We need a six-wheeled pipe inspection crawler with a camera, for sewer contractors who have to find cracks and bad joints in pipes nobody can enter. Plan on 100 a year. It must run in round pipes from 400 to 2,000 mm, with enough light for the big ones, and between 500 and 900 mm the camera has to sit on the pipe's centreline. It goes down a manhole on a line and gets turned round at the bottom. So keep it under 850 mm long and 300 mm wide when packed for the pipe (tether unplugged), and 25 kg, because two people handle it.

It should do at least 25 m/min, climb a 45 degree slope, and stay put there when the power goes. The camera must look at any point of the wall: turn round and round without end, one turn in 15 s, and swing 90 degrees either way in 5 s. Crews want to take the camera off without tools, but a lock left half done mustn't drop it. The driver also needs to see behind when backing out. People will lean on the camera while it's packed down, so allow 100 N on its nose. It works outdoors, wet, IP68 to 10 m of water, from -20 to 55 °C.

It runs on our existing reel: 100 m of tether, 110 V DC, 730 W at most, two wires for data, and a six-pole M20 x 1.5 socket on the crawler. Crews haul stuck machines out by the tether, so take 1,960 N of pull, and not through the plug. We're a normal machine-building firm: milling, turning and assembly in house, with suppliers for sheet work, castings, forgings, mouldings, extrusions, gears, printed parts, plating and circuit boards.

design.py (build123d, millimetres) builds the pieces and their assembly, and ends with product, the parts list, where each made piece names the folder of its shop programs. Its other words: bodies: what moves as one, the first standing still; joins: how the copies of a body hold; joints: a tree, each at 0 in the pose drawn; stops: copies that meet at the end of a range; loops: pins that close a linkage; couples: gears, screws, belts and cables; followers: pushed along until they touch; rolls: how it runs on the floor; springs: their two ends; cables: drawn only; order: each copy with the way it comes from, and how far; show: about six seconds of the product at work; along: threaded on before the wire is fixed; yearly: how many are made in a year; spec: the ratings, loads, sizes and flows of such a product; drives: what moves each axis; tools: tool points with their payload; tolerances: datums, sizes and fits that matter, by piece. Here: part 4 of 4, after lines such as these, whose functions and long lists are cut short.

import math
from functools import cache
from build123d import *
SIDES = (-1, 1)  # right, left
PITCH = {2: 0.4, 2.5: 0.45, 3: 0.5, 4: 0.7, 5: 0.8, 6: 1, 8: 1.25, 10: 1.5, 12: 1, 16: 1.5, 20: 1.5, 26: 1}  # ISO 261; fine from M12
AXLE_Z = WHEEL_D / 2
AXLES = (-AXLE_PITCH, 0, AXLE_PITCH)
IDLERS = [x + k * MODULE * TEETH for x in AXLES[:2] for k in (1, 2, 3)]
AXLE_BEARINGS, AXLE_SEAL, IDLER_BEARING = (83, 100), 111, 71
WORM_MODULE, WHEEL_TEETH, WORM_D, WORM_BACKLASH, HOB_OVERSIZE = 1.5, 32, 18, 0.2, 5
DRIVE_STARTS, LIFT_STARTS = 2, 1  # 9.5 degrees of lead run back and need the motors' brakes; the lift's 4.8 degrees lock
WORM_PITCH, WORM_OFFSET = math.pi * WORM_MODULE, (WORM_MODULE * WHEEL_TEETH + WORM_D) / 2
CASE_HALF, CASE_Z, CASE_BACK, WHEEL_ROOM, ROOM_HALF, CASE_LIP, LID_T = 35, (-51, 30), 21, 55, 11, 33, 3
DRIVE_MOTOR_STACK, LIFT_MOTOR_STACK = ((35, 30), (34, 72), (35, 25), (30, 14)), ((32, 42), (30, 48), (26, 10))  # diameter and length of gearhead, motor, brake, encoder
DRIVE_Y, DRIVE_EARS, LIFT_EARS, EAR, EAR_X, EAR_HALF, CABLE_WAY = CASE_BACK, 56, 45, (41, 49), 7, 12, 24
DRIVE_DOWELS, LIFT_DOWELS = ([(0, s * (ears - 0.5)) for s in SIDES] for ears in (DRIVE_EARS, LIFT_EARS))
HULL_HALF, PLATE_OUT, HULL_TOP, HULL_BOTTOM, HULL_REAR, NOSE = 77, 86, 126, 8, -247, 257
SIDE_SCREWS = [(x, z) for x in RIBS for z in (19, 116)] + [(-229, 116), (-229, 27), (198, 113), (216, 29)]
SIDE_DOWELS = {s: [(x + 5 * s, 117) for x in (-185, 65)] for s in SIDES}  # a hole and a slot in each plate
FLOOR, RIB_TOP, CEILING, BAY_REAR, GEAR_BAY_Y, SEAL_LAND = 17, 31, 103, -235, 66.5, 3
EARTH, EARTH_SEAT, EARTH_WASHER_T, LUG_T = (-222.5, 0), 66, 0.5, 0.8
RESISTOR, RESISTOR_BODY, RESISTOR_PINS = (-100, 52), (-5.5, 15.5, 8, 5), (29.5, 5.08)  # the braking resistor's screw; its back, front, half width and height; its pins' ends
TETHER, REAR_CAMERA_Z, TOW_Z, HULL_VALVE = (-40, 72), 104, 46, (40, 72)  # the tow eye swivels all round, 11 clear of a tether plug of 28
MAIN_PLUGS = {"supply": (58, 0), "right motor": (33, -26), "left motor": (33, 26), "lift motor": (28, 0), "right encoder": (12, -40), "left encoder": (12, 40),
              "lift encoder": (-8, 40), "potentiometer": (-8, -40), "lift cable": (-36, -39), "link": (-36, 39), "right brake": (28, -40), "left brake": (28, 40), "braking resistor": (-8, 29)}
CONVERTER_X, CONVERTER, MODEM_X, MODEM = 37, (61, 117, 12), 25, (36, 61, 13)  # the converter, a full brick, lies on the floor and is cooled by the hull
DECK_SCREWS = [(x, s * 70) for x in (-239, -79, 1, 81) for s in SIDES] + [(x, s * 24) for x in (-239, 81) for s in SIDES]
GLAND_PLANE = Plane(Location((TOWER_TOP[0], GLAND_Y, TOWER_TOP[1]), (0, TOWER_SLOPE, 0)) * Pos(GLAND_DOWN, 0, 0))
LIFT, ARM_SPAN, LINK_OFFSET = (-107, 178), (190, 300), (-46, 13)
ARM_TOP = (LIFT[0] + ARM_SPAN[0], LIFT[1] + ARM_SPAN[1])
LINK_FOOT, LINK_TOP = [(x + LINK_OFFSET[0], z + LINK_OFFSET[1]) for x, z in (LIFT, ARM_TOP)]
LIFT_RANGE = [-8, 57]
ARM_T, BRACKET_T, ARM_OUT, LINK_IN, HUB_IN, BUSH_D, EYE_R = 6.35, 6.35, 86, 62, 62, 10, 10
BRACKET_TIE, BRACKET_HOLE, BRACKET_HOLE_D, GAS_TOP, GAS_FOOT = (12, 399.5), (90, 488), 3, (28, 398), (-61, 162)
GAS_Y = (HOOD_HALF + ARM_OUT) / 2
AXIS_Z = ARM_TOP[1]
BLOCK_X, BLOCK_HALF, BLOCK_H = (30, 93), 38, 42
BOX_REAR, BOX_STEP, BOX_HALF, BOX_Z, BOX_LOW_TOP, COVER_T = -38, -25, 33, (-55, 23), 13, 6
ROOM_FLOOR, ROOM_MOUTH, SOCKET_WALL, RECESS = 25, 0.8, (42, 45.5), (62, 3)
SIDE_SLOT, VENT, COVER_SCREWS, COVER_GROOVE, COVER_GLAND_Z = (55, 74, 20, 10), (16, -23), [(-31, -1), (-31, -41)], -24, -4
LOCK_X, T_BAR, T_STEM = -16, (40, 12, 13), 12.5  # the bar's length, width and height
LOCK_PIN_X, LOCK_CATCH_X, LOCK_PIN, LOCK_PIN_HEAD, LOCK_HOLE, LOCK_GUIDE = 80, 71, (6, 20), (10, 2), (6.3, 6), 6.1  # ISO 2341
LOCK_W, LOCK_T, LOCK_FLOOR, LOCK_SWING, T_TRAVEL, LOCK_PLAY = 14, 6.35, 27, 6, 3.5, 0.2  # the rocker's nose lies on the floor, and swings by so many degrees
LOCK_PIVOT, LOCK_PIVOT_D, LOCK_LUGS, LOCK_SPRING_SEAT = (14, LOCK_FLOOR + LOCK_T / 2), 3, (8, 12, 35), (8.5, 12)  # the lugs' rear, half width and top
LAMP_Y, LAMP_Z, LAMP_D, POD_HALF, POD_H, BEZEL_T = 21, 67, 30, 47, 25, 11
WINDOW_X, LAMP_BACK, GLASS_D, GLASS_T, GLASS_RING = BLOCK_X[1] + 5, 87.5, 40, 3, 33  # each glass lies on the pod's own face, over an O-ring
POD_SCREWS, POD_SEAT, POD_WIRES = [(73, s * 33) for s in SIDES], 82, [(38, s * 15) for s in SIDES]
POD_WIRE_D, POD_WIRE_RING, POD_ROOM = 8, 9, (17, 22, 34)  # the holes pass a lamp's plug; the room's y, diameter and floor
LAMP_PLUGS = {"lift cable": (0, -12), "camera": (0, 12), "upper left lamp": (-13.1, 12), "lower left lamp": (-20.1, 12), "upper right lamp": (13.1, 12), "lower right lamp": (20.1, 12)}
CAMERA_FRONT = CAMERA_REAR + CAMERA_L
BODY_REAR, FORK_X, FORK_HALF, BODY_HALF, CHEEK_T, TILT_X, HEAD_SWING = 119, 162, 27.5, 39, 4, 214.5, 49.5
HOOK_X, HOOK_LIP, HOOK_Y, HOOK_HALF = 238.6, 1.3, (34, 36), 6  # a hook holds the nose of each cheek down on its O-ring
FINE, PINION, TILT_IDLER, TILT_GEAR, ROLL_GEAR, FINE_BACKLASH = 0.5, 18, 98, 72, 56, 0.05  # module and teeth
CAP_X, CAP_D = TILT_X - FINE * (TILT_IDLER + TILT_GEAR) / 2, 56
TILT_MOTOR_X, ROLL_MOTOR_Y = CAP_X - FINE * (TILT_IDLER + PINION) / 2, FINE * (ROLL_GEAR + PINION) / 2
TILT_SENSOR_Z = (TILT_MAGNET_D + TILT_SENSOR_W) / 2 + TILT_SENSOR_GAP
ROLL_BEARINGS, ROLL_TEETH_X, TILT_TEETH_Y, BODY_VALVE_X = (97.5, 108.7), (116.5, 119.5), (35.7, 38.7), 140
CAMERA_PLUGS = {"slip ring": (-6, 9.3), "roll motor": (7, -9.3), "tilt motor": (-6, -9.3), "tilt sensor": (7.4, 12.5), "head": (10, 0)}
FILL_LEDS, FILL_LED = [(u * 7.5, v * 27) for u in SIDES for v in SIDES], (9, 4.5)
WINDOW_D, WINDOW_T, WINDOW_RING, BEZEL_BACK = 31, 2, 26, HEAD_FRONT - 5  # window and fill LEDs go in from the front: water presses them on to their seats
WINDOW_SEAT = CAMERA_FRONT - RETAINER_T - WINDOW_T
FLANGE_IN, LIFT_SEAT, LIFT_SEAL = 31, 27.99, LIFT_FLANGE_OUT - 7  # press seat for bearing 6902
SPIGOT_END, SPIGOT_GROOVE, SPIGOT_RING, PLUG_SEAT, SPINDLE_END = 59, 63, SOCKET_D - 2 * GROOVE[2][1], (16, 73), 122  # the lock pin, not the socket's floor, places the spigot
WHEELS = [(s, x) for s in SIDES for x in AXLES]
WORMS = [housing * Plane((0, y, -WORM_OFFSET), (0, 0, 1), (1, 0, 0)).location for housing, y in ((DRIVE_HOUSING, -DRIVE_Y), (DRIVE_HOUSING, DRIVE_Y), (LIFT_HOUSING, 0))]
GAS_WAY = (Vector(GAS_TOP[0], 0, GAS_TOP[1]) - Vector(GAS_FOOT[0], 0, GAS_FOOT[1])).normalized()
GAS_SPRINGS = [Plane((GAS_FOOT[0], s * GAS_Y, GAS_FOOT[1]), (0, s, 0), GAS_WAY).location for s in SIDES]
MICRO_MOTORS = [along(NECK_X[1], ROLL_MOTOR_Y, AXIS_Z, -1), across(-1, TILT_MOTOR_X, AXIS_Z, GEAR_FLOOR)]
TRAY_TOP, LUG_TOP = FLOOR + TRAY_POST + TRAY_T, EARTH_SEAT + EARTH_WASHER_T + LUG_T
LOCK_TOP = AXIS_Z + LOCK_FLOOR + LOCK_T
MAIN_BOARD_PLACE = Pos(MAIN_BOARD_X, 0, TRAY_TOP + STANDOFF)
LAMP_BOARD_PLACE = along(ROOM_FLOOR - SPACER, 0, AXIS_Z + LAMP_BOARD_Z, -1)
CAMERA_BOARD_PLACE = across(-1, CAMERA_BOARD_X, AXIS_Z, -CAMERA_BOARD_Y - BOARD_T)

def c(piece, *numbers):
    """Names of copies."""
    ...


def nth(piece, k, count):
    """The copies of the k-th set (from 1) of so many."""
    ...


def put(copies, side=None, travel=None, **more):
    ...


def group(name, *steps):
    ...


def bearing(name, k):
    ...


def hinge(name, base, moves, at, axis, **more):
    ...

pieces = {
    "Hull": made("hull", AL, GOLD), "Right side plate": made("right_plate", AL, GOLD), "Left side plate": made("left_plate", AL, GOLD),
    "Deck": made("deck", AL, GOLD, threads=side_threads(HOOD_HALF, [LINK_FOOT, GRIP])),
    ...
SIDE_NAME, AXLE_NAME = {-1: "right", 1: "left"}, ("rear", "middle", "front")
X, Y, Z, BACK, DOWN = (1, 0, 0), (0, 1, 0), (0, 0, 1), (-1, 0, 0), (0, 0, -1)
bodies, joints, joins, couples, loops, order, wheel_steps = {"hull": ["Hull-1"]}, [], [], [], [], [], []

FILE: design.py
# Each side: three axles and six idlers in one train, driven at the rear axle by a worm
for i, s in enumerate(SIDES, 1):
    side, out, inward, plate = SIDE_NAME[s], (0, s, 0), (0, -s, 0), f"{SIDE_NAME[s].title()} side plate-1"
    train, module_steps = [], [put(plate), put(nth("Cartridge O-ring", i, 3), out, 10)]
    for j, x in enumerate(AXLES):
        k, name = 3 * (i - 1) + j + 1, f"{side} {AXLE_NAME[j]} wheel"
        shaft = f"Axle-{2 * (i - 1) + j}" if j else f"Drive axle-{i}"
        bodies[name] = [shaft, *nth("Axle bearing inner ring", k, 2), *(f"{p}-{k}" for p in ("Axle gear", "Gear key", "Axle circlip", "Wheel hub", "Tyre", "V-ring", "Wheel screw")),
                        *([] if j else [f"Drive worm wheel-{i}", *nth("Worm wheel bearing inner ring", i, 2)])]
        joints.append(hinge(name, "hull", name, (x, s * AXLE_BEARINGS[1], AXLE_Z), Y))
        train.append((x, name, f"Axle gear-{k}"))
        joins += [[ring, shaft, "press"] for ring in nth("Axle bearing inner ring", k, 2)]
        joins += [[f"Axle seal-{k}", f"Axle cartridge-{k}", "press"], [f"Cartridge circlip-{k}", f"Axle cartridge-{k}", "snap"], [f"Axle circlip-{k}", shaft, "snap"], [f"Tyre-{k}", f"Wheel hub-{k}", "glue"],
                  [f"V-ring-{k}", f"Wheel hub-{k}", "press"]]
        order += [group(f"axle {k}", put(shaft), put(bearing("Axle", 2 * k - 1), inward, 75), put(bearing("Axle", 2 * k), out, 32), put(f"Gear key-{k}", X, 8)),
                  group(f"cartridge {k}", put(f"Axle cartridge-{k}"), put(f"@axle {k}", inward, 52), put(f"Cartridge circlip-{k}", inward, 65), put(f"Axle seal-{k}", out, 22))]
        module_steps += [put(f"@cartridge {k}", out, 70), put(nth("Cartridge screw", k, 4), inward, 15), put(f"Axle gear-{k}", inward, 65), put(f"Axle circlip-{k}", inward, 6 if j else 52)]
        wheel_steps += [group(f"wheel {k}", put(f"Wheel hub-{k}"), put(f"Tyre-{k}", inward, 40), put(f"V-ring-{k}", inward, 30)), put(f"@wheel {k}", out, 35), put(f"Wheel screw-{k}", out, 20)]
    for j, x in enumerate(IDLERS, 1):
        k, name = 6 * (i - 1) + j, f"{side} idler {j}"
        bodies[name] = [f"Idler gear-{k}", f"Idler bearing outer ring-{k}"]
        joints.append(hinge(name, "hull", name, (x, s * (IDLER_BEARING + 3), AXLE_Z), Y))
        train.append((x, name, f"Idler gear-{k}"))
        joins += [[f"Idler bearing outer ring-{k}", f"Idler gear-{k}", "press"], [f"Idler bearing inner ring-{k}", f"Idler pin-{k}", "press"], [f"Idler pin-{k}", plate, "press"]]
        order.append(group(f"idler {k}", put(f"Idler gear-{k}"), put(bearing("Idler", k), inward, 10), put(f"Idler pin-{k}", inward, 16)))
        module_steps.append(put(f"@idler {k}", inward, 18))
    train.sort()
    couples += [{"follows": b[1], "drive": a[1], "ratio": -1, "between": [b[2], a[2]]} for a, b in zip(train, train[1:])]
    joins += [[pin, "Hull-1", "press"] for pin in nth("Side dowel", i, 2)]
    order.append(group(f"{side} side drive", *module_steps, put(f"Gear cover-{i}", inward, 50), put(nth("Gear cover screw", i, len(IDLERS)), inward, 10)))

# The three worm drives. The wheel goes in first, and the worm is screwed in past it, into a rear bearing that an anvil backs through the open end of the bore.
worm_steps, CLUTCH = [], [f"Lift clutch {part}-1" for part in ("hub", "washer", "spring", "nut")]
for k, (name, joint, kind, n, starts, out) in enumerate((("right worm", "right rear wheel", "Drive", 1, DRIVE_STARTS, (0, -1, 0)), ("left worm", "left rear wheel", "Drive", 2, DRIVE_STARTS, Y),
                                                         ("lift worm", "lift", "Lift", 1, LIFT_STARTS, Y)), 1):
    worm_copy, wheel_copy, housing, lid, motor = f"{kind} worm-{n}", f"{kind} worm wheel-{n}", f"{kind} worm housing-1", f"Housing lid-{k}", [f"{kind} gearmotor-{n}", f"{kind} gearmotor shaft-{n}"]
    bodies[name] = [worm_copy, *nth("Worm bearing inner ring", k, 2), motor[1]]
    joints.append(hinge(name, "hull", name, WORMS[k - 1].position, X))
    couples.append({"follows": name, "drive": joint, "ratio": WHEEL_TEETH / starts, "between": [worm_copy, wheel_copy]})
    joins += [*([ring, worm_copy, "press"] for ring in nth("Worm bearing inner ring", k, 2)), [f"Worm end cap-{k}", housing, "press"]]
    order.append(group(name, put(worm_copy), put(bearing("Worm", 2 * k), X, 10)))
    if kind == "Drive":
        joins += [[ring, wheel_copy, "press"] for ring in nth("Worm wheel bearing inner ring", k, 2)]
        order.append(group(f"{name} wheel", put(wheel_copy), put(bearing("Worm wheel", 2 * k - 1), -Vector(out), 9), put(bearing("Worm wheel", 2 * k), out, 9)))
        wheel_in, lid_on = [put(f"@{name} wheel", out, 42)], put(lid, out, 12)
    else:
        joins += [["Grease seal-1", housing, "press"], ["Grease seal-2", lid, "press"]]
        order.append(group("lift lid", put(lid), put("Grease seal-2", (0, -1, 0), 10)))
        wheel_in, lid_on = [put("Grease seal-1", out, 42), put([wheel_copy, *CLUTCH], out, 42)], put("@lift lid", out, 12)
    worm_steps.append([put(bearing("Worm", 2 * k - 1), X, 70), *wheel_in, put(f"@{name}", X, 70, lead=starts * WORM_PITCH, at=list(WORMS[k - 1].position)), put(f"Worm end cap-{k}", BACK, 6),
                       put(f"Worm shim-{k}", X, 6), put(motor, X, 25), put(nth("Motor screw", k, 4), X, 12), lid_on, put(nth("Lid screw", k, 4), out, 10)])

# Lift
both = lambda *names: [copy for name in names for copy in c(name, 1, 2)]
bodies["main arms"] = ["Lift shaft-1", "Lift worm wheel-1", *CLUTCH, "Worm wheel key-1", "Lift potentiometer rotor-1",
                       *both("Lift bearing inner ring", "Lift circlip", "Lift wheel shim", "Link stop", "Arm hub", "Arm hub pin", "Arm hub set screw", "Main arm", "Arm washer", "Arm screw", "Spring bracket", "Bracket screw", "Arm bush", "Bracket ball stud")]
bodies["carrier"] = ["Camera carrier-1", *(f"{p}-1" for p in ("Carrier cover", "Cover O-ring", "Carrier plug", "Carrier fill valve", "Lamp driver board", "Camera socket", "Lock pivot pin", "Lock spring",
                                                              "Upper lamp pod", "Lower lamp pod", "Roll spindle", "Spigot O-ring", "Camera key pin", "Camera plug", "Slip ring", "Roll gear", "Spindle circlip")),
                     *both("Arm pivot pin", "Link top pin", "Lamp board standoff", "Lamp bezel", "Roll bearing inner ring"), "Bulkhead socket-2",
                     *(copy for p in ("Cover screw", "Connector screw", "Pod screw", "Pod wire O-ring", "LED lamp", "Lamp window", "Window O-ring") for copy in nth(p, 1, 4)),
                     *nth("Lamp screw", 1, 8), *both("Lamp board screw"), *c("Pivot washer", 1, 2, 4, 5), *c("Pivot screw", 1, 2, 4, 5)]
joints += [hinge("lift", "hull", "main arms", (LIFT[0], 0, LIFT[1]), Y, range=LIFT_RANGE),
           hinge("carrier pivot", "main arms", "carrier", (ARM_TOP[0], 0, ARM_TOP[1]), Y, range=[-LIFT_RANGE[1], -LIFT_RANGE[0]])]
for i, s in enumerate(SIDES, 1):
    link, tube, rod, y = *(f"{SIDE_NAME[s]} {part}" for part in ("rear link", "gas spring tube", "gas spring rod")), s * (LINK_IN + ARM_T / 2)
    bodies |= {link: [f"Rear link-{i}", *nth("Link bush", i, 2)], tube: [f"Gas spring tube-{i}"], rod: [f"Gas spring rod-{i}"]}
    joints += [hinge(link, "hull", link, (LINK_FOOT[0], y, LINK_FOOT[1]), Y, range=LIFT_RANGE),
               hinge(tube, "main arms", tube, (GAS_TOP[0], s * GAS_Y, GAS_TOP[1]), Y),
               {"name": rod, "type": "slide", "on": tube, "moves": rod, "at": list((GAS_SPRINGS[i - 1] * Pos(0, 0, 100)).position), "axis": list(GAS_WAY), "range": [-8, 42]}]
    loops += [{"between": [link, "carrier"], "at": [LINK_TOP[0], y, LINK_TOP[1]], "axis": list(Y)}, {"between": [rod, "hull"], "type": "ball", "at": [GAS_FOOT[0], s * GAS_Y, GAS_FOOT[1]], "axis": list(Y)}]
    joins += [[f"Lift circlip-{i}", "Lift shaft-1", "snap"], [f"Flange circlip-{i}", f"Lift flange-{i}", "snap"],
              *([copy, f"Lift flange-{i}", "press"] for copy in (f"Lift bearing outer ring-{i}", f"Lift seal-{i}", *nth("Lift stop pin", i, 2))),
              [f"Arm hub pin-{i}", f"Arm hub-{i}", "press"], *([f"{part}-{i}", f"Main arm-{i}", "press"] for part in ("Arm bush", "Arm hub pin")), *([bush, f"Rear link-{i}", "press"] for bush in nth("Link bush", i, 2))]
    order += [group(f"flange {i}", put(f"Lift flange-{i}"), put(bearing("Lift", i), (0, -s, 0), 22), put(f"Flange circlip-{i}", (0, -s, 0), 15), put(f"Flange O-ring-{i}", (0, -s, 0), 22), put(nth("Lift stop pin", i, 2), (0, s, 0), 15),
                    *([put(["Lift potentiometer-1", "Lift potentiometer rotor-1"], Y, 14)] if s < 0 else [])),
              # Hub and arm lie on one square mandrel while their pin's hole is reamed
              group(f"arm {i}", put(f"Main arm-{i}"), put(f"Arm bush-{i}", (0, -s, 0), 15), put(f"Arm hub-{i}", (0, -s, 0), 5), put(f"Arm hub pin-{i}", (0, -s, 0), 26)),
              group(f"link {i}", put(f"Rear link-{i}"), put(nth("Link bush", i, 2), (0, -s, 0), 10)),
              group(f"gas spring {i}", put([f"Gas spring tube-{i}", f"Gas spring rod-{i}", f"Deck ball stud-{i}", f"Bracket ball stud-{i}"]))]
joins += [["Lift bearing inner ring-2", "Lift shaft-1", "press"], ["Lift potentiometer-1", "Lift flange-1", "glue"], ["Lift potentiometer rotor-1", "Lift shaft-1", "press"],
          *([pin, seat, "press"] for k, seat in enumerate(("Hull-1", "Deck-1"), 1) for pin in nth("Housing dowel", k, 2))]
stops = [{"joint": "lift", "at": at, "between": ["Arm hub-1", pin]} for at, pin in zip(LIFT_RANGE[::-1], c("Lift stop pin", 1, 2))]

# The camera's lock
T_TURNS, PIN_LIFT = 360 * T_TRAVEL / PITCH[6], 7.35
bodies |= {"lock rocker": ["Lock bar-1"], "lock screw": ["T-screw-1", "T-screw clip-1"], "lock pin": ["Lock pin-1"]}
joints += [hinge("lock rocker", "carrier", "lock rocker", (LOCK_PIVOT[0], 0, AXIS_Z + LOCK_PIVOT[1]), Y, range=[-LOCK_SWING, 0], after={"lock screw": T_TURNS}, holds_by="hand"),
           {"name": "lock screw", "type": "screw", "on": "lock rocker", "moves": "lock screw", "at": [LOCK_X, 0, LOCK_TOP], "axis": list(Z), "pitch": PITCH[6], "range": [0, T_TURNS]},
           {"name": "lock pin", "type": "slide", "on": "carrier", "moves": "lock pin", "at": [LOCK_PIN_X, 0, AXIS_Z + BOX_Z[1]], "axis": list(Z), "range": [0, PIN_LIFT]}]
joins += [["Lock pivot pin-1", "Camera carrier-1", "press"], ["T-screw clip-1", "T-screw-1", "snap"]]
stops += [*({"joint": "lock rocker", "at": at, "between": ["Lock bar-1", "Camera carrier-1"]} for at in (-LOCK_SWING, 0)),
          *({"joint": "lock screw", "at": at, "between": [copy, "Lock bar-1"]} for at, copy in ((0, "T-screw-1"), (T_TURNS, "T-screw clip-1")))]
followers = [{"joint": "lock pin", "between": ["Lock pin-1", "Lock bar-1"], "toward": -1}]
springs = [{"copy": "Lock spring-1", "from": ["carrier", [LOCK_PIN_X, 0, AXIS_Z + BLOCK_H + LOCK_SPRING_SEAT[1]]], "to": ["lock pin", [LOCK_PIN_X, 0, LOCK_TOP + LOCK_PIN_HEAD[1]]]}]

# Camera
bodies["camera body"] = ["Camera body-1", *(f"{p}-1" for p in ("Slip ring rotor", "Slip ring sleeve", "Tilt sensor", "Roll seal", "Camera neck", "Neck O-ring", "Camera board")), "Fill valve-2",
                         *both("Roll bearing outer ring", "Neck circlip", "Camera gearmotor", "Camera board standoff", "Camera board screw", "Tilt bearing outer ring", "Tilt seal", "Cheek O-ring", "Camera cheek", "Side cap"),
                         *both("Cap O-ring", "Cap screw O-ring"), *nth("Neck screw O-ring", 1, 4), *nth("Neck screw", 1, 4), *nth("Micro motor screw", 1, 4), *nth("Cheek screw", 1, 10)]
bodies["camera head"] = ["Camera head-1", *(f"{p}-1" for p in ("Gear trunnion", "Wire trunnion", "Zoom camera block", "Head O-ring", "Camera bezel", "Camera window", "Camera window O-ring", "Window retainer", "Tilt magnet")),
                         *both("Tilt bearing inner ring", "Zoom screw"), *nth("Fill LED", 1, 4), *nth("Bezel screw", 1, 4), *nth("Retainer screw", 1, 4)]
bodies |= {"roll pinion": ["Pinion-1", "Camera gearmotor shaft-1"], "tilt pinion": ["Pinion-2", "Camera gearmotor shaft-2"], "tilt idler": ["Tilt idler gear-1"]}
joints += [hinge("camera roll", "carrier", "camera body", (ROLL_BEARINGS[1], 0, AXIS_Z), X), hinge("camera tilt", "camera body", "camera head", (TILT_X, 0, AXIS_Z), Y, range=[-90, 90]),
           hinge("roll pinion", "camera body", "roll pinion", MICRO_MOTORS[0].position, X), hinge("tilt pinion", "camera body", "tilt pinion", MICRO_MOTORS[1].position, Y),
           hinge("tilt idler", "camera body", "tilt idler", (CAP_X, -sum(TILT_TEETH_Y) / 2, AXIS_Z), Y)]
couples += [{"follows": "roll pinion", "drive": "camera roll", "ratio": ROLL_GEAR / PINION, "between": ["Pinion-1", "Roll gear-1"]},
            {"follows": "tilt idler", "drive": "camera tilt", "ratio": -TILT_GEAR / TILT_IDLER, "between": ["Tilt idler gear-1", "Gear trunnion-1"]},
            {"follows": "tilt pinion", "drive": "tilt idler", "ratio": -TILT_IDLER / PINION, "between": ["Pinion-2", "Tilt idler gear-1"]}]
for i, trunnion in enumerate(("Gear trunnion-1", "Wire trunnion-1"), 1):
    joins += [[f"Roll bearing inner ring-{i}", "Roll spindle-1", "press"], [f"Roll bearing outer ring-{i}", "Camera neck-1", "press"], [f"Pinion-{i}", f"Camera gearmotor shaft-{i}", "glue"],
              [f"Tilt bearing inner ring-{i}", trunnion, "press"], [f"Tilt seal-{i}", "Camera body-1", "press"], [trunnion, "Camera head-1", "press"]]
    order.append(group(f"camera motor {i}", put([f"Camera gearmotor-{i}", f"Camera gearmotor shaft-{i}"]), put(f"Pinion-{i}", (BACK, (0, -1, 0))[i - 1], 6)))
    order.append(group(f"trunnion {i}", put(trunnion), put(bearing("Tilt", i), (0, -SIDES[i - 1], 0), 16)))
joins += [["Roll gear-1", "Roll spindle-1", "press"], ["Spindle circlip-1", "Roll spindle-1", "snap"], *([clip, "Camera neck-1", "snap"] for clip in both("Neck circlip")), ["Roll seal-1", "Camera neck-1", "press"],
          ["Camera key pin-1", "Roll spindle-1", "press"], ["Slip ring-1", "Roll spindle-1", "glue"], ["Slip ring sleeve-1", "Slip ring rotor-1", "press"], ["Slip ring sleeve-1", "Camera body-1", "press"],
          ["Tilt magnet-1", "Wire trunnion-1", "glue"], ["Tilt sensor-1", "Camera body-1", "glue"],
          *([led, "Camera bezel-1", "glue"] for led in nth("Fill LED", 1, 4))]
# The lamps are bedded in soft heat-conducting silicone, and can be prised out once window and bezel are off.
joins += [[lamp, pod, "glue"] for k, pod in enumerate(("Upper lamp pod-1", "Lower lamp pod-1"), 1) for lamp in nth("LED lamp", k, 2)]


def each_side(steps):
    return [step for i, s in enumerate(SIDES, 1) for step in steps(i, (0, s, 0))]


def pivot(k, out):
    return [put(f"Pivot washer-{k}", out, 6), put(f"Pivot screw-{k}", out, 12)]


order += [
    group("tray", put("Electronics tray-1"), put(nth("Board standoff", 1, 4), Z, 8), put("Main board-1", Z, 10), put(nth("Board screw", 1, 4), Z, 10),
          put("Video and data link-1", Z, 10), put(nth("Module screw", 2, 4), Z, 20)),
    group("wheel motors", put("Drive worm housing-1"), *worm_steps[0], *worm_steps[1]),
    group("lift motor", put("Lift worm housing-1"), *worm_steps[2]),
    group("lift shaft", put("Lift shaft-1"), put("Lift wheel shim-2", (0, -1, 0), 110), put("Worm wheel key-1", X, 8)),
    # The lift seals go over the shaft's squares on a fitting sleeve.
    group("deck", put("Deck-1"), put(nth("Housing dowel", 2, 2), DOWN, 20), put("@lift motor", DOWN, 90), put(nth("Housing screw", 2, 4), DOWN, 30), put("@lift shaft", Y, 175),
          put("Lift wheel shim-1", (0, -1, 0), 70), put("Lift circlip-1", (0, -1, 0), 70),
          *each_side(lambda i, out: [put(f"@flange {i}", out, 58), put(nth("Flange screw", i, 6), out, 15), put(f"Lowering stud-{i}", out, 45)]), put("Lift circlip-2", Y, 40),
          *each_side(lambda i, out: [put(f"Lift seal-{i}", out, 36)]), put("Bulkhead socket-1", GLAND_PLANE.z_dir, 12)),
    *[group(f"bezel {k}", put(f"Lamp bezel-{k}"), put(nth("Lamp window", k, 2), BACK, 10)) for k in (1, 2)],
    *[group(f"pod {k}", put(pod), put(nth("LED lamp", k, 2), X, 12), put(nth("Window O-ring", k, 2), X, 8), put(f"@bezel {k}", X, 10), put(nth("Lamp screw", k, 4), X, 18))
      for k, pod in enumerate(("Upper lamp pod-1", "Lower lamp pod-1"), 1)],
    group("cover", put("Carrier cover-1"), put("Cover O-ring-1", X, 8), put("Bulkhead socket-2", BACK, 12)),
    group("lock", put("Lock bar-1"), put("T-screw-1", Z, 16), put("T-screw clip-1", BACK, 16)),
    # Each lamp has its own plug, which passes the wire holes; the leads are plugged in before the board goes down and the cover on.
    group("carrier", put("Camera carrier-1"), put("Camera socket-1", X, 60), put(nth("Connector screw", 1, 2), X, 58),
          put("@lock", Z, 24), put("Lock pivot pin-1", Y, 52), put("Lock pin-1", Z, 32), put("Lock spring-1", Z, 10),
          *[step for k, up in ((1, Z), (2, DOWN)) for step in (put(nth("Pod wire O-ring", k, 2), up, 5), put(f"@pod {k}", up, 15), put(nth("Pod screw", k, 2), up, 62))],
          put(both("Lamp board standoff"), BACK, 72), put("Lamp driver board-1", BACK, 62), put(both("Lamp board screw"), BACK, 66), put("@cover", BACK, 22), put("Carrier fill valve-1", (0, -1, 0), 12),
          *each_side(lambda i, out: [put(nth("Cover screw", i, 2), out, 14), put([f"Arm pivot pin-{i}", f"Link top pin-{i}"], out, 16)])),
    group("front glass", put("Camera bezel-1"), put("Camera window O-ring-1", X, 8), put("Camera window-1", X, 8), put("Window retainer-1", X, 6), put(nth("Retainer screw", 1, 4), X, 8), put(nth("Fill LED", 1, 4), X, 8)),
    group("neck", put("Camera neck-1"), put("Neck circlip-1", BACK, 20), put("Neck circlip-2", X, 20), put(bearing("Roll", 1), BACK, 18), put("Roll seal-1", BACK, 10), put("Roll spindle-1", BACK, 35),
          # The front bearing follows the spindle, so that a tube backs the rear one's inner ring.
          put(bearing("Roll", 2), X, 18), put("Roll gear-1", X, 12), put("Spindle circlip-1", X, 6), put(["Slip ring-1", "Slip ring rotor-1"], X, 24), put("Slip ring sleeve-1", X, 8), put("Camera plug-1", BACK, 18),
          put(nth("Connector screw", 2, 2), BACK, 18), put("Camera key pin-1", DOWN, 10), put(nth("Neck screw O-ring", 1, 4), X, 5)),
    group("camera", put("Camera body-1"), put("@camera motor 1", BACK, 40), put(nth("Micro motor screw", 1, 2), BACK, 12), put("@camera motor 2", (0, -1, 0), 42), put(nth("Micro motor screw", 2, 2), (0, -1, 0), 16),
          put("Neck O-ring-1", BACK, 6), put("@neck", BACK, 14), put(nth("Neck screw", 1, 4), BACK, 80), put("Spigot O-ring-1", BACK, 20),
          *each_side(lambda i, out: [put(f"Tilt seal-{i}", out, 14)]), put("Camera head-1", X, 85), *each_side(lambda i, out: [put(f"@trunnion {i}", out, 22)]),
          # The head is still open when its lead is drawn through the trunnion.
          put(["Tilt magnet-1", "Tilt sensor-1"], Y, 6), put("Zoom camera block-1", X, 85), put(both("Zoom screw"), X, 88), put("Head O-ring-1", X, 5), put("@front glass", X, 8), put(nth("Bezel screw", 1, 4), X, 14),
          put("Tilt idler gear-1", (0, -1, 0), 8), put(both("Camera board standoff"), Y, 76), put("Camera board-1", Y, 18), put(both("Camera board screw"), Y, 22),
          *each_side(lambda i, out: [put(f"Cheek O-ring-{i}", out, 5), put(f"Camera cheek-{i}", path=[[HOOK_LIP + 0.2, 0, 0], [0, 12 * out[1], 0]]),
                                     put([f"Cap O-ring-{i}", f"Cap screw O-ring-{i}"], out, 6), put(f"Side cap-{i}", out, 8), put(nth("Cheek screw", i, 5), out, 14)]),
          put("Fill valve-2", DOWN, 12)),
    put("Hull-1"), put(["Tow eye base-1", "Tow eye-1"], BACK, 22), put("Earth washer-1", Z, 64), put("Earth lug-1", Z, 64), put("Earth screw-1", Z, 72), put("Tether socket-1", BACK, 20), put("Rear camera-1", BACK, 26),
    put("Fill valve-1", BACK, 12), put("Power converter-1", path=[[-12, 0, 0], [0, 0, 112]]), put(nth("Module screw", 1, 4), Z, 118),
    put("Braking resistor-1", Z, 112), put("Resistor washer-1", Z, 108), put("Resistor screw-1", Z, 118),
    put(nth("Housing dowel", 1, 2), Z, 26), put("@wheel motors", Z, 112), put(nth("Housing screw", 1, 4), Z, 28), put(nth("Tray standoff", 1, 4), Z, 116), put("@tray", Z, 72), put(nth("Tray screw", 1, 4), Z, 78),
    *each_side(lambda i, out: [put(nth("Side dowel", i, 2), out, 10), put(f"Side O-ring-{i}", out, 6), put(f"@{SIDE_NAME[out[1]]} side drive", out, 60), put(nth("Side screw", i, len(SIDE_SCREWS)), out, 20)]),
    put("Deck O-ring-1", Z, 6), put("@deck", Z, 15), put(nth("Deck screw", 1, len(DECK_SCREWS)), Z, 24), put(both("Shoulder screw"), Z, 48),
    *each_side(lambda i, out: [put(f"Link foot pin-{i}", out, 45)]), put("@link 1", (0, -1, 0), 30), put("@arm 1", (0, -1, 0), 28), put("@carrier", Y, 20), put("@link 2", Y, 35), put("@arm 2", Y, 28),
    *each_side(lambda i, out: [put(f"Arm washer-{i}", out, 6), put(f"Arm screw-{i}", out, 16), put(f"Arm hub set screw-{i}", X, 10), *pivot(3 * i - 1, out), *pivot(3 * i, out), put(f"@gas spring {i}", out, 35),
                               put(f"Spring bracket-{i}", out, 12), put(f"Bracket screw-{i}", out, 24), put(f"Link stop-{i}", path=[[0, -40 * out[1], 0], [0, 0, -60], [280, 0, 0]]), *pivot(3 * i - 2, out)]),
    *wheel_steps,
    put("@camera", X, 62, aside={"Lock pin-1": [0, 0, PIN_LIFT]}), put("Deck plug-1", GLAND_PLANE.z_dir, 10), put("Carrier plug-1", BACK, 10),
]


def cable(d, finish, *points):
    return {"d": d, "finish": finish, "through": [[body, list(at), list(heading)] for body, at, heading in points]}

def lead(d, body, *points, finish="black plastic"):
    """A lead within one body, through (x, y, z) points."""
    points = [Vector(p) for p in points]
    legs = [b - a for a, b in zip(points, points[1:])]
    ways = [a / a.length ** 2 + b / b.length ** 2 for a, b in zip(legs[:1] + legs, legs + legs[-1:])]
    return cable(d, finish, *((body, p, w.normalized()) for p, w in zip(points, ways)))


def pair(d, body, apart, *points, **more):
    """Two leads that run side by side."""
    return [lead(d, body, *(Vector(p) + s * Vector(apart) / 2 for p in points), **more) for s in SIDES]


def plugged(place, at, height=9, approach=12):
    """The last two points of a lead that ends in a board's socket."""
    return [tuple((place * Pos(*at, z)).position) for z in (height + approach, height)]


def raised(*points):
    return [(x, y, AXIS_Z + z) for x, y, z in points]


def lamp_way(s, up):
    """From its plug to the upper (1) or lower (-1) lamp of a side."""
    (x, y), level, plug = (POD_WIRES[0][0], s * POD_WIRES[1][1]), 2 * up, lamp_plug(f"{'upper' if up > 0 else 'lower'} {SIDE_NAME[s]} lamp")
    return [*plug[::-1], *raised((1, plug[0][1], -9), (11, (y + plug[0][1]) / 2, level), (30, y, level), (x - 0.3, y, 12 * up), (x, y, 22 * up), (x, y, 52 * up), (x + 1, y, 60 * up),
                                 (x + 11, s * POD_ROOM[0], up * LAMP_Z), (LAMP_BACK, s * LAMP_Y, up * LAMP_Z))]


def over_housing(y):
    """From the tether socket over the drive housing."""
    start = TETHER[0] + (y + 11) / 2
    return [(SOCKET_END, start, TETHER[1]), (-223, start + 2.5, 76), (-216.5, start + 8, 86.5), (-209, y - 5, 100), (-194, y, 105), (-140, y, 105), (-20, y, 104)]


main_plug = lambda name: plugged(MAIN_BOARD_PLACE, MAIN_PLUGS[name])
lamp_plug = lambda name: plugged(LAMP_BOARD_PLACE, LAMP_PLUGS[name], 7.6, 4)
camera_plug = lambda name: plugged(CAMERA_BOARD_PLACE, CAMERA_PLUGS[name], -4.2, -1)
CONVERTER_TOP, MODEM_TOP, SOCKET_END, MOTOR_Z = FLOOR + CONVERTER[2], TRAY_TOP + MODEM[2], HULL_REAR + 16, AXLE_Z - WORM_OFFSET
LED_BACK = CAMERA_FRONT - FILL_LED[1]
MOTOR_END, LIFT_MOTOR_END = (x + CASE_HALF + 4 + sum(length for _, length in stack) for x, stack in ((AXLES[0], DRIVE_MOTOR_STACK), (LIFT[0], LIFT_MOTOR_STACK)))

# Rails. 110 V DC, 6.6 A at most: from the reel, whose stop button cuts it, down the tether to the fused converter. 100 m of 1.5 mm2 are 2.3 ohm, and leave 94 V at the peak.
#   The tether's earth core goes to its own screw in the hull, and the reel's insulation monitor watches it.
#   24 V, 25 A: converter to main board (25 A fuse). All at their limits, the loads take 2 x 10 + 0.8 + 0.4 + 1.6 + 0.3 = 23.1 A; at rated torque 12.4 A.
#   It goes on through the lift cable (2 A fuse) to the lamp driver board. Every converter on it is rated for 36 V or more.
#   Braking: a comparator on the main board switches the 6.8 ohm resistor on the hull's floor in at 26 V and out at 25 V, by its own lead and 5 A fuse. It takes 99 W,
#   against 31 W down a slope of 45 degrees and 40 W more in a stop of 0.25 s. The controller reads the rail, and above 27.5 V shorts the motors and shuts the brakes.
#   12 V, 0.5 A: main board, for the link and the rear camera. 12 V, 1 A: lamp driver board, for the camera. 3.3 V: main and camera board, for logic, encoders and sensors.
# Wheel motors (4.7 A, 10 A peak): a DRV8245 each, by the motor leads. Their brakes (24 V, 0.2 A each): a MOSFET each behind a 0.5 A fuse, by the brake leads; they close when the power or the data is lost.
# Lift motor (0.65 A, limited to 0.8 A, which is 40 N m): DRV8871; its worm locks. The potentiometer sits on the shaft, so a slip of the clutch loses no height.
# The three encoders and the lift potentiometer: main controller, by their own leads.
# Tilt and hull pressure sensors sit on the main board; its watchdog stops the motors when data is lost. Hull, carrier and camera are each filled and sealed apart.
# Lamps (two strings of 18 V, 0.66 A) and fill LEDs (12 V, 0.33 A): an LMR51430 current source each on the lamp driver board, dimmed by two voltages through the lift cable.
# Roll and tilt motors (0.3 A peak) with their encoders: a DRV8870 each on the camera board, which also has the camera's pressure sensor. Its accelerometer finds the roll's upright;
#   a Hall sensor at the wire trunnion, by its own lead, reads the tilt behind the slip clutch, so that the head needs no homing.
# The deck's four leads lie in loops, and stay plugged while the deck lies beside the hatch. So does the lead of the carrier's cover, which comes back 100 on it.
# The head lead, for zoom block and fill LEDs, is a loose round bundle of eight 32 AWG PTFE cores, 1.8 across. It twists freely through the wire trunnion into a loop in the head:
#   90 degrees stretch its outer cores by less than 0.1 %. The loop also lets the zoom block be plugged outside.
# The other leads have as many cores as their plugs; each is drawn as one round lead, or as two for feed and return
cables = [
    lead(4, "hull", *over_housing(-16), (38, -24, 98), (57, -34, 75), (58, -42, 44), (58, -43, CONVERTER_TOP), finish="red plastic"),  # 110 V
    lead(2.5, "hull", (SOCKET_END, TETHER[0] + 6, TETHER[1] - 3), (-226, -30, 71), (-224, -20, 78), (-223, -7, 86), (EARTH[0], 4, 84), (EARTH[0], 8.7, 75), (EARTH[0], 9, LUG_TOP), finish="green plastic"),  # earth
    lead(3, "hull", *over_housing(-6), (6, -8, 103), (MODEM_X - 8, -10, MODEM_TOP + 12), (MODEM_X - 7, -10, MODEM_TOP), finish="blue plastic"),  # data pair
    lead(2.5, "hull", (HULL_REAR + 22, 0, REAR_CAMERA_Z), (-200, 2, REAR_CAMERA_Z), (-140, 8, 105), (-20, 8, 104), (8, 7, 100), (MODEM_X - 8, 6, MODEM_TOP + 12), (MODEM_X - 7, 6, MODEM_TOP)),  # rear camera
    lead(5, "hull", (58, 43, CONVERTER_TOP), (58, 42, 44), (58, 33, 74), (46, 10, 94), (20, -3, 100), (-1, -2, 98), (-10.5, 0, 88), *plugged(MAIN_BOARD_PLACE, MAIN_PLUGS["supply"], 9, 4), finish="red plastic"),  # 24 V
    lead(3, "hull", (MODEM_X + 5, 16, MODEM_TOP), (MODEM_X + 5, 18, MODEM_TOP + 11), (12, 40, 102), (-30, 52, 105), (-85, 49, 105), (-103, 41, 99), *main_plug("link"), finish="grey plastic"),
    *[lead(4, "hull", (MOTOR_END, s * DRIVE_Y, MOTOR_Z + 6), (13, s * 23, 42), (24, s * 37, 44), (20, s * 54, 49), (6, s * 60, 62), (-8, s * 57, 82), (-19, s * 45, 98), (-32, s * 31, 100),
           *main_plug(f"{SIDE_NAME[s]} motor"), finish="red plastic") for s in SIDES],
    *[lead(2.5, "hull", (MOTOR_END, s * 30, MOTOR_Z + 2), (10, s * 32, 38), (15, s * 43, 39), (8, s * 57, 42), (-12, s * 61.5, 52), (-36, s * 61.5, 78), (-49, s * 55, 95), (-56, s * 44, 97),
           *main_plug(f"{SIDE_NAME[s]} encoder"), finish="grey plastic") for s in SIDES],
    *[lead(2, "hull", (MOTOR_END - 27, s * (DRIVE_Y + 17.5), MOTOR_Z), (-22, s * 47, 36), (-24, s * 57, 45), (-27, s * 58.5, 64), (-33, s * 54, 86), (-40, s * 44, 95), *main_plug(f"{SIDE_NAME[s]} brake")) for s in SIDES],
    *[lead(2, "hull", (RESISTOR[0] + RESISTOR_PINS[0], RESISTOR[1] + s * RESISTOR_PINS[1], FLOOR + RESISTOR_BODY[3] / 2), (-64, 53 + s * 3.5, 23), (-60 - s, 55 + s, 36), (-61 - s * 1.5, 58.5, 58), (-66 - s * 1.5, 55, 84),
           (-73 - s * 1.5, 40, 98), *((x - 2 * s, y, z) for x, y, z in main_plug("braking resistor")), finish="red plastic") for s in SIDES],
    *[lead(d, "hull", (LIFT_MOTOR_END, y, LIFT[1] - WORM_OFFSET), (LIFT_MOTOR_END + 7, y, 144), (52, y, 131), *loop, *main_plug(name), finish=finish) for d, y, loop, name, finish in (
        (3, -4, [(51, -20, 117), (30, -44, 114), (0, -50, 114), (-18, -36, 113), (-22, -14, 112), (-34, -2, 107), (-41, 0, 98)], "lift motor", "red plastic"),
        (2.5, 6, [(51, 22, 118), (30, 46, 117), (-5, 50, 117), (-27, 28, 118), (-52, 12, 116), (-72, 24, 112), (-77.5, 37, 100)], "lift encoder", "grey plastic"))],
    *pair(1.2, "hull", (3.4, 0, 0), (LIFT[0] + 12, -FLANGE_IN, LIFT[1]), (LIFT[0] + 13, -28, LIFT[1]), (LIFT[0] + 18, -25, LIFT[1] - 3), (-79, -25, 164), (-75, -25, 146), (-72, -22, 126), (-58, -14, 117), (-46, -28, 116),
         (-56, -48, 113), (-73, -47, 106), (-77.5, -41, 97), *main_plug("potentiometer"), finish="grey plastic"),
    lead(5, "hull", *(GLAND_PLANE.from_local_coords((0, 0, z)) for z in (-8, -24)), (-85, -32, 160), (-86, -31, 136), (-91, -18, 120), (-105, 4, 116), (-129, 6, 117), (-144, -14, 118), (-137, -37, 116),
         (-117, -42, 109), (-107.5, -39.5, 98), *main_plug("lift cable"), finish="#f0661e plastic"),
    cable(10, "#f0661e plastic", ("hull", GLAND_PLANE.from_local_coords((0, 0, 20)), GLAND_PLANE.z_dir), ("main arms", (-14, -28, 246), (-0.1, 0.05, 1)), ("main arms", (-62, -24, 281), (-1, 0.1, 0.25)),
          ("main arms", (-122, -18, 294), (-1, 0.1, 0.25)), ("main arms", (-161, -10, 336), (0.05, 0.1, 1)), ("main arms", (-140, -3, 424), (0.42, 0.05, 1)),
          ("carrier", (-80, 0, AXIS_Z + COVER_GLAND_Z), X)),
    lead(4, "carrier", *raised((BOX_REAR + 2, 0, COVER_GLAND_Z), (-28, -1, COVER_GLAND_Z - 1), (-18, -12, -11), (-15, -20, -25), (-14, -13, -40), (-13, 3, -45), (-12, 18, -38), (-11, 21, -22), (-11, 11, -9),
                                 (-11, -4, -10), (-10, -10, -24), (-4, -5, -38)), *plugged(LAMP_BOARD_PLACE, LAMP_PLUGS["lift cable"], 8.6, 3), finish="#f0661e plastic"),
    lead(2.5, "carrier", *lamp_plug("camera")[::-1], *raised((1, 0, -9), (11, 0, 0), (30, 0, 0), (SOCKET_WALL[1] - 8, 0, 0))),
    *[lead(2.5, "carrier", *lamp_way(s, up)) for s in SIDES for up in SIDES],  # two cores each
    lead(4, "carrier", *raised((PLUG_SEAT[1] - 1, 0, 0), (SPINDLE_END - 20, 0, 0))),  # plug to slip ring
    lead(1.8, "camera body", *raised((SPINDLE_END + 6.1, 0, 0), (131.5, 1, -1), (134, 6, -6), (132.5, 15, -13), (131, 24, -15.6), (131, 30, -15.3), (131.3, 36, -10.5), (133, 37.8, -2), (135.8, 37.3, 5.5)), *camera_plug("slip ring")),
    *pair(1, "camera body", (1.1, 0, 0), *raised((152, ROLL_MOTOR_Y - 6, 0), (152, 10, -0.3), (152, 6, -6), (153, 9, -14), (154, 19, -17), (154, 29, -17), (153, 35.5, -16), (151, 37, -11.5)), *camera_plug("roll motor"), finish="grey plastic"),
    *pair(1, "camera body", (1.1, 0, 0), *raised((TILT_MOTOR_X, -0.5, 0), (TILT_MOTOR_X - 0.3, 2, -0.5), (139, 8, -9), (135, 16, -17), (133.5, 24, -18.4), (133.5, 30, -18.4), (134.5, 35.5, -16.5), (136.3, 37, -11.7)),
          *camera_plug("tilt motor"), finish="grey plastic"),
    lead(0.8, "camera body", *raised((TILT_X - 5, 36.5, TILT_SENSOR_Z), (190, 37, 15), (174, 37.3, 22), (162, 37.3, 16), (154, 37.2, 12.8), (151.3, 36, 12.5)), *camera_plug("tilt sensor"), finish="grey plastic"),
    cable(1.8, "white plastic", ("camera body", camera_plug("head")[1], Y),
          *(("camera body", (x, y, AXIS_Z + z), heading) for x, y, z, heading in ((158.7, 38, -0.6, (1, 0, -0.2)), (CAP_X, 37.4, -8, X), (190, 37.4, -4, (1, 0, 0.25)), (TILT_X - 6, 38, 0, X))),
          *(("camera head", (x, y, AXIS_Z + z), heading) for x, y, z, heading in (
              (TILT_X, 32, 0, (0, -1, 0)), (TILT_X, 24.7, 0, (0, -1, 0)), (TILT_X - 6, 18.7, 0, BACK), (197, 18.7, 0, BACK), (187, 18.7, 10, Z), (189, 16.5, 21, (0.3, -0.5, 0.8)), (204, 8, 27, (1, -0.2, 0)),
              (228, 7, 27, X), (236, -1, 27, (0, -1, 0)), (228, -9, 27, BACK), (203, -7, 27, BACK), (195, -7, 19, DOWN)))),
    lead(0.8, "camera head", *raised((TILT_X + 2, 16.5, 2), (TILT_X + 3, 18, 3), (TILT_X + 8, 19, 7), (235, 17.5, 19), (249, 9, 26), (BEZEL_BACK, *FILL_LEDS[3]), (LED_BACK, *FILL_LEDS[3])), finish="red plastic"),
    *[lead(0.8, "camera head", *raised((LED_BACK, *a), (BEZEL_BACK - 1, *a), *[(BEZEL_BACK - 6, *p) for p in between], (BEZEL_BACK - 1, *b), (LED_BACK, *b)), finish="red plastic")
      for a, between, b in ((FILL_LEDS[3], [(0, 27)], FILL_LEDS[1]), (FILL_LEDS[1], [(-18, 17), (-18.7, 0), (-18, -17)], FILL_LEDS[0]), (FILL_LEDS[0], [(0, -27)], FILL_LEDS[2]))],
    lead(0.8, "camera head", *raised((LED_BACK, *FILL_LEDS[2]), (BEZEL_BACK, *FILL_LEDS[2]), (249, 9, -26), (235, 17.5, -19), (TILT_X + 8, 19, -7), (TILT_X + 3, 18, -3), (TILT_X + 2, 16.5, -2))),
]


def located(*points):
    return [{"at": list(p), "position": 0.05} for p in points]


# The dowels that bring each worm housing in line with its shaft
tolerances = {
    "Hull": {"general": "ISO 2768-mK", "features": located(*((AXLES[0] + x, y, AXLE_Z + EAR[0] - 3) for x, y in DRIVE_DOWELS), *((x, s * (HULL_HALF - 3), z) for s in SIDES for x, z in SIDE_DOWELS[s]))},
    "Deck": {"general": "ISO 2768-mK", "features": located(*((LIFT[0] + x, y, LIFT[1] - EAR[0] + 3) for x, y in LIFT_DOWELS))},
    "Drive worm housing": {"general": "ISO 2768-mK", "features": located((*DRIVE_DOWELS[0], sum(EAR) / 2))},
    "Lift worm housing": {"general": "ISO 2768-mK", "features": located((*LIFT_DOWELS[0], -sum(EAR) / 2))},
    "together": [["Arm hub", "Main arm"]],
}

product = {
    "name": "Six-wheel pipe inspection crawler robot",
    "yearly": 100,
    "pieces": pieces, "bodies": bodies, "joins": joins, "joints": joints, "stops": stops, "loops": loops, "couples": couples, "followers": followers, "springs": springs,
    "order": order, "cables": cables, "tolerances": tolerances,
    # Wheels: 0.68 N m x 16 x 0.70 = 7.6 N m, against 6.8 for a slope of 45 degrees. Lift: 2.4 N m x 32 x 0.43 = 33 N m; at 25 N m its flanks bear 410 MPa.
    "drives": [*({"joint": f"{SIDE_NAME[s]} rear wheel", "by": [f"Drive gearmotor-{i}", f"Drive gearmotor shaft-{i}"], "rated": 7.6, "peak": 14, "speed": 420, "brake": True} for i, s in enumerate(SIDES, 1)),
               {"joint": "lift", "by": ["Lift gearmotor-1", "Lift gearmotor shaft-1"], "rated": 25, "peak": 40, "speed": 7, "brake": False},
               {"joint": "camera roll", "by": ["Camera gearmotor-1", "Camera gearmotor shaft-1"], "rated": 0.8, "peak": 1.1, "speed": 27, "brake": False},
               {"joint": "camera tilt", "by": ["Camera gearmotor-2", "Camera gearmotor shaft-2"], "rated": 0.8, "peak": 1.2, "speed": 21, "brake": False}],
    "tools": [{"on": "Camera window-1", "at": [WINDOW_SEAT + WINDOW_T, 0, AXIS_Z], "payload_kg": 0}],
    "rolls": {"along": list(X), "wheels": [[f"{SIDE_NAME[s]} {AXLE_NAME[AXLES.index(x)]} wheel", f"Tyre-{k}"] for k, (s, x) in enumerate(WHEELS, 1)]},
    "show": [{"move": {"lift": 55}, "seconds": 1.2}, {"move": {"roll": 350}, "seconds": 1.5}, {"move": {"lift": 0}, "seconds": 1.2}, {"light": True, "seconds": 0.3},
             {"move": {"camera tilt": -90}, "seconds": 0.8}, {"move": {"camera roll": 360}, "seconds": 1.6}, {"move": {"camera tilt": 0}, "seconds": 0.6}],
    "spec": {"grams": 25000, "volts": 110, "watts": 730, "ip": 68, "depth_m": 10, "celsius": [-20, 55], "use": "outdoor, wet",
             "loads": [{"on": "Tow eye-1", "newtons": 1960, "way": list(BACK)}]},
}
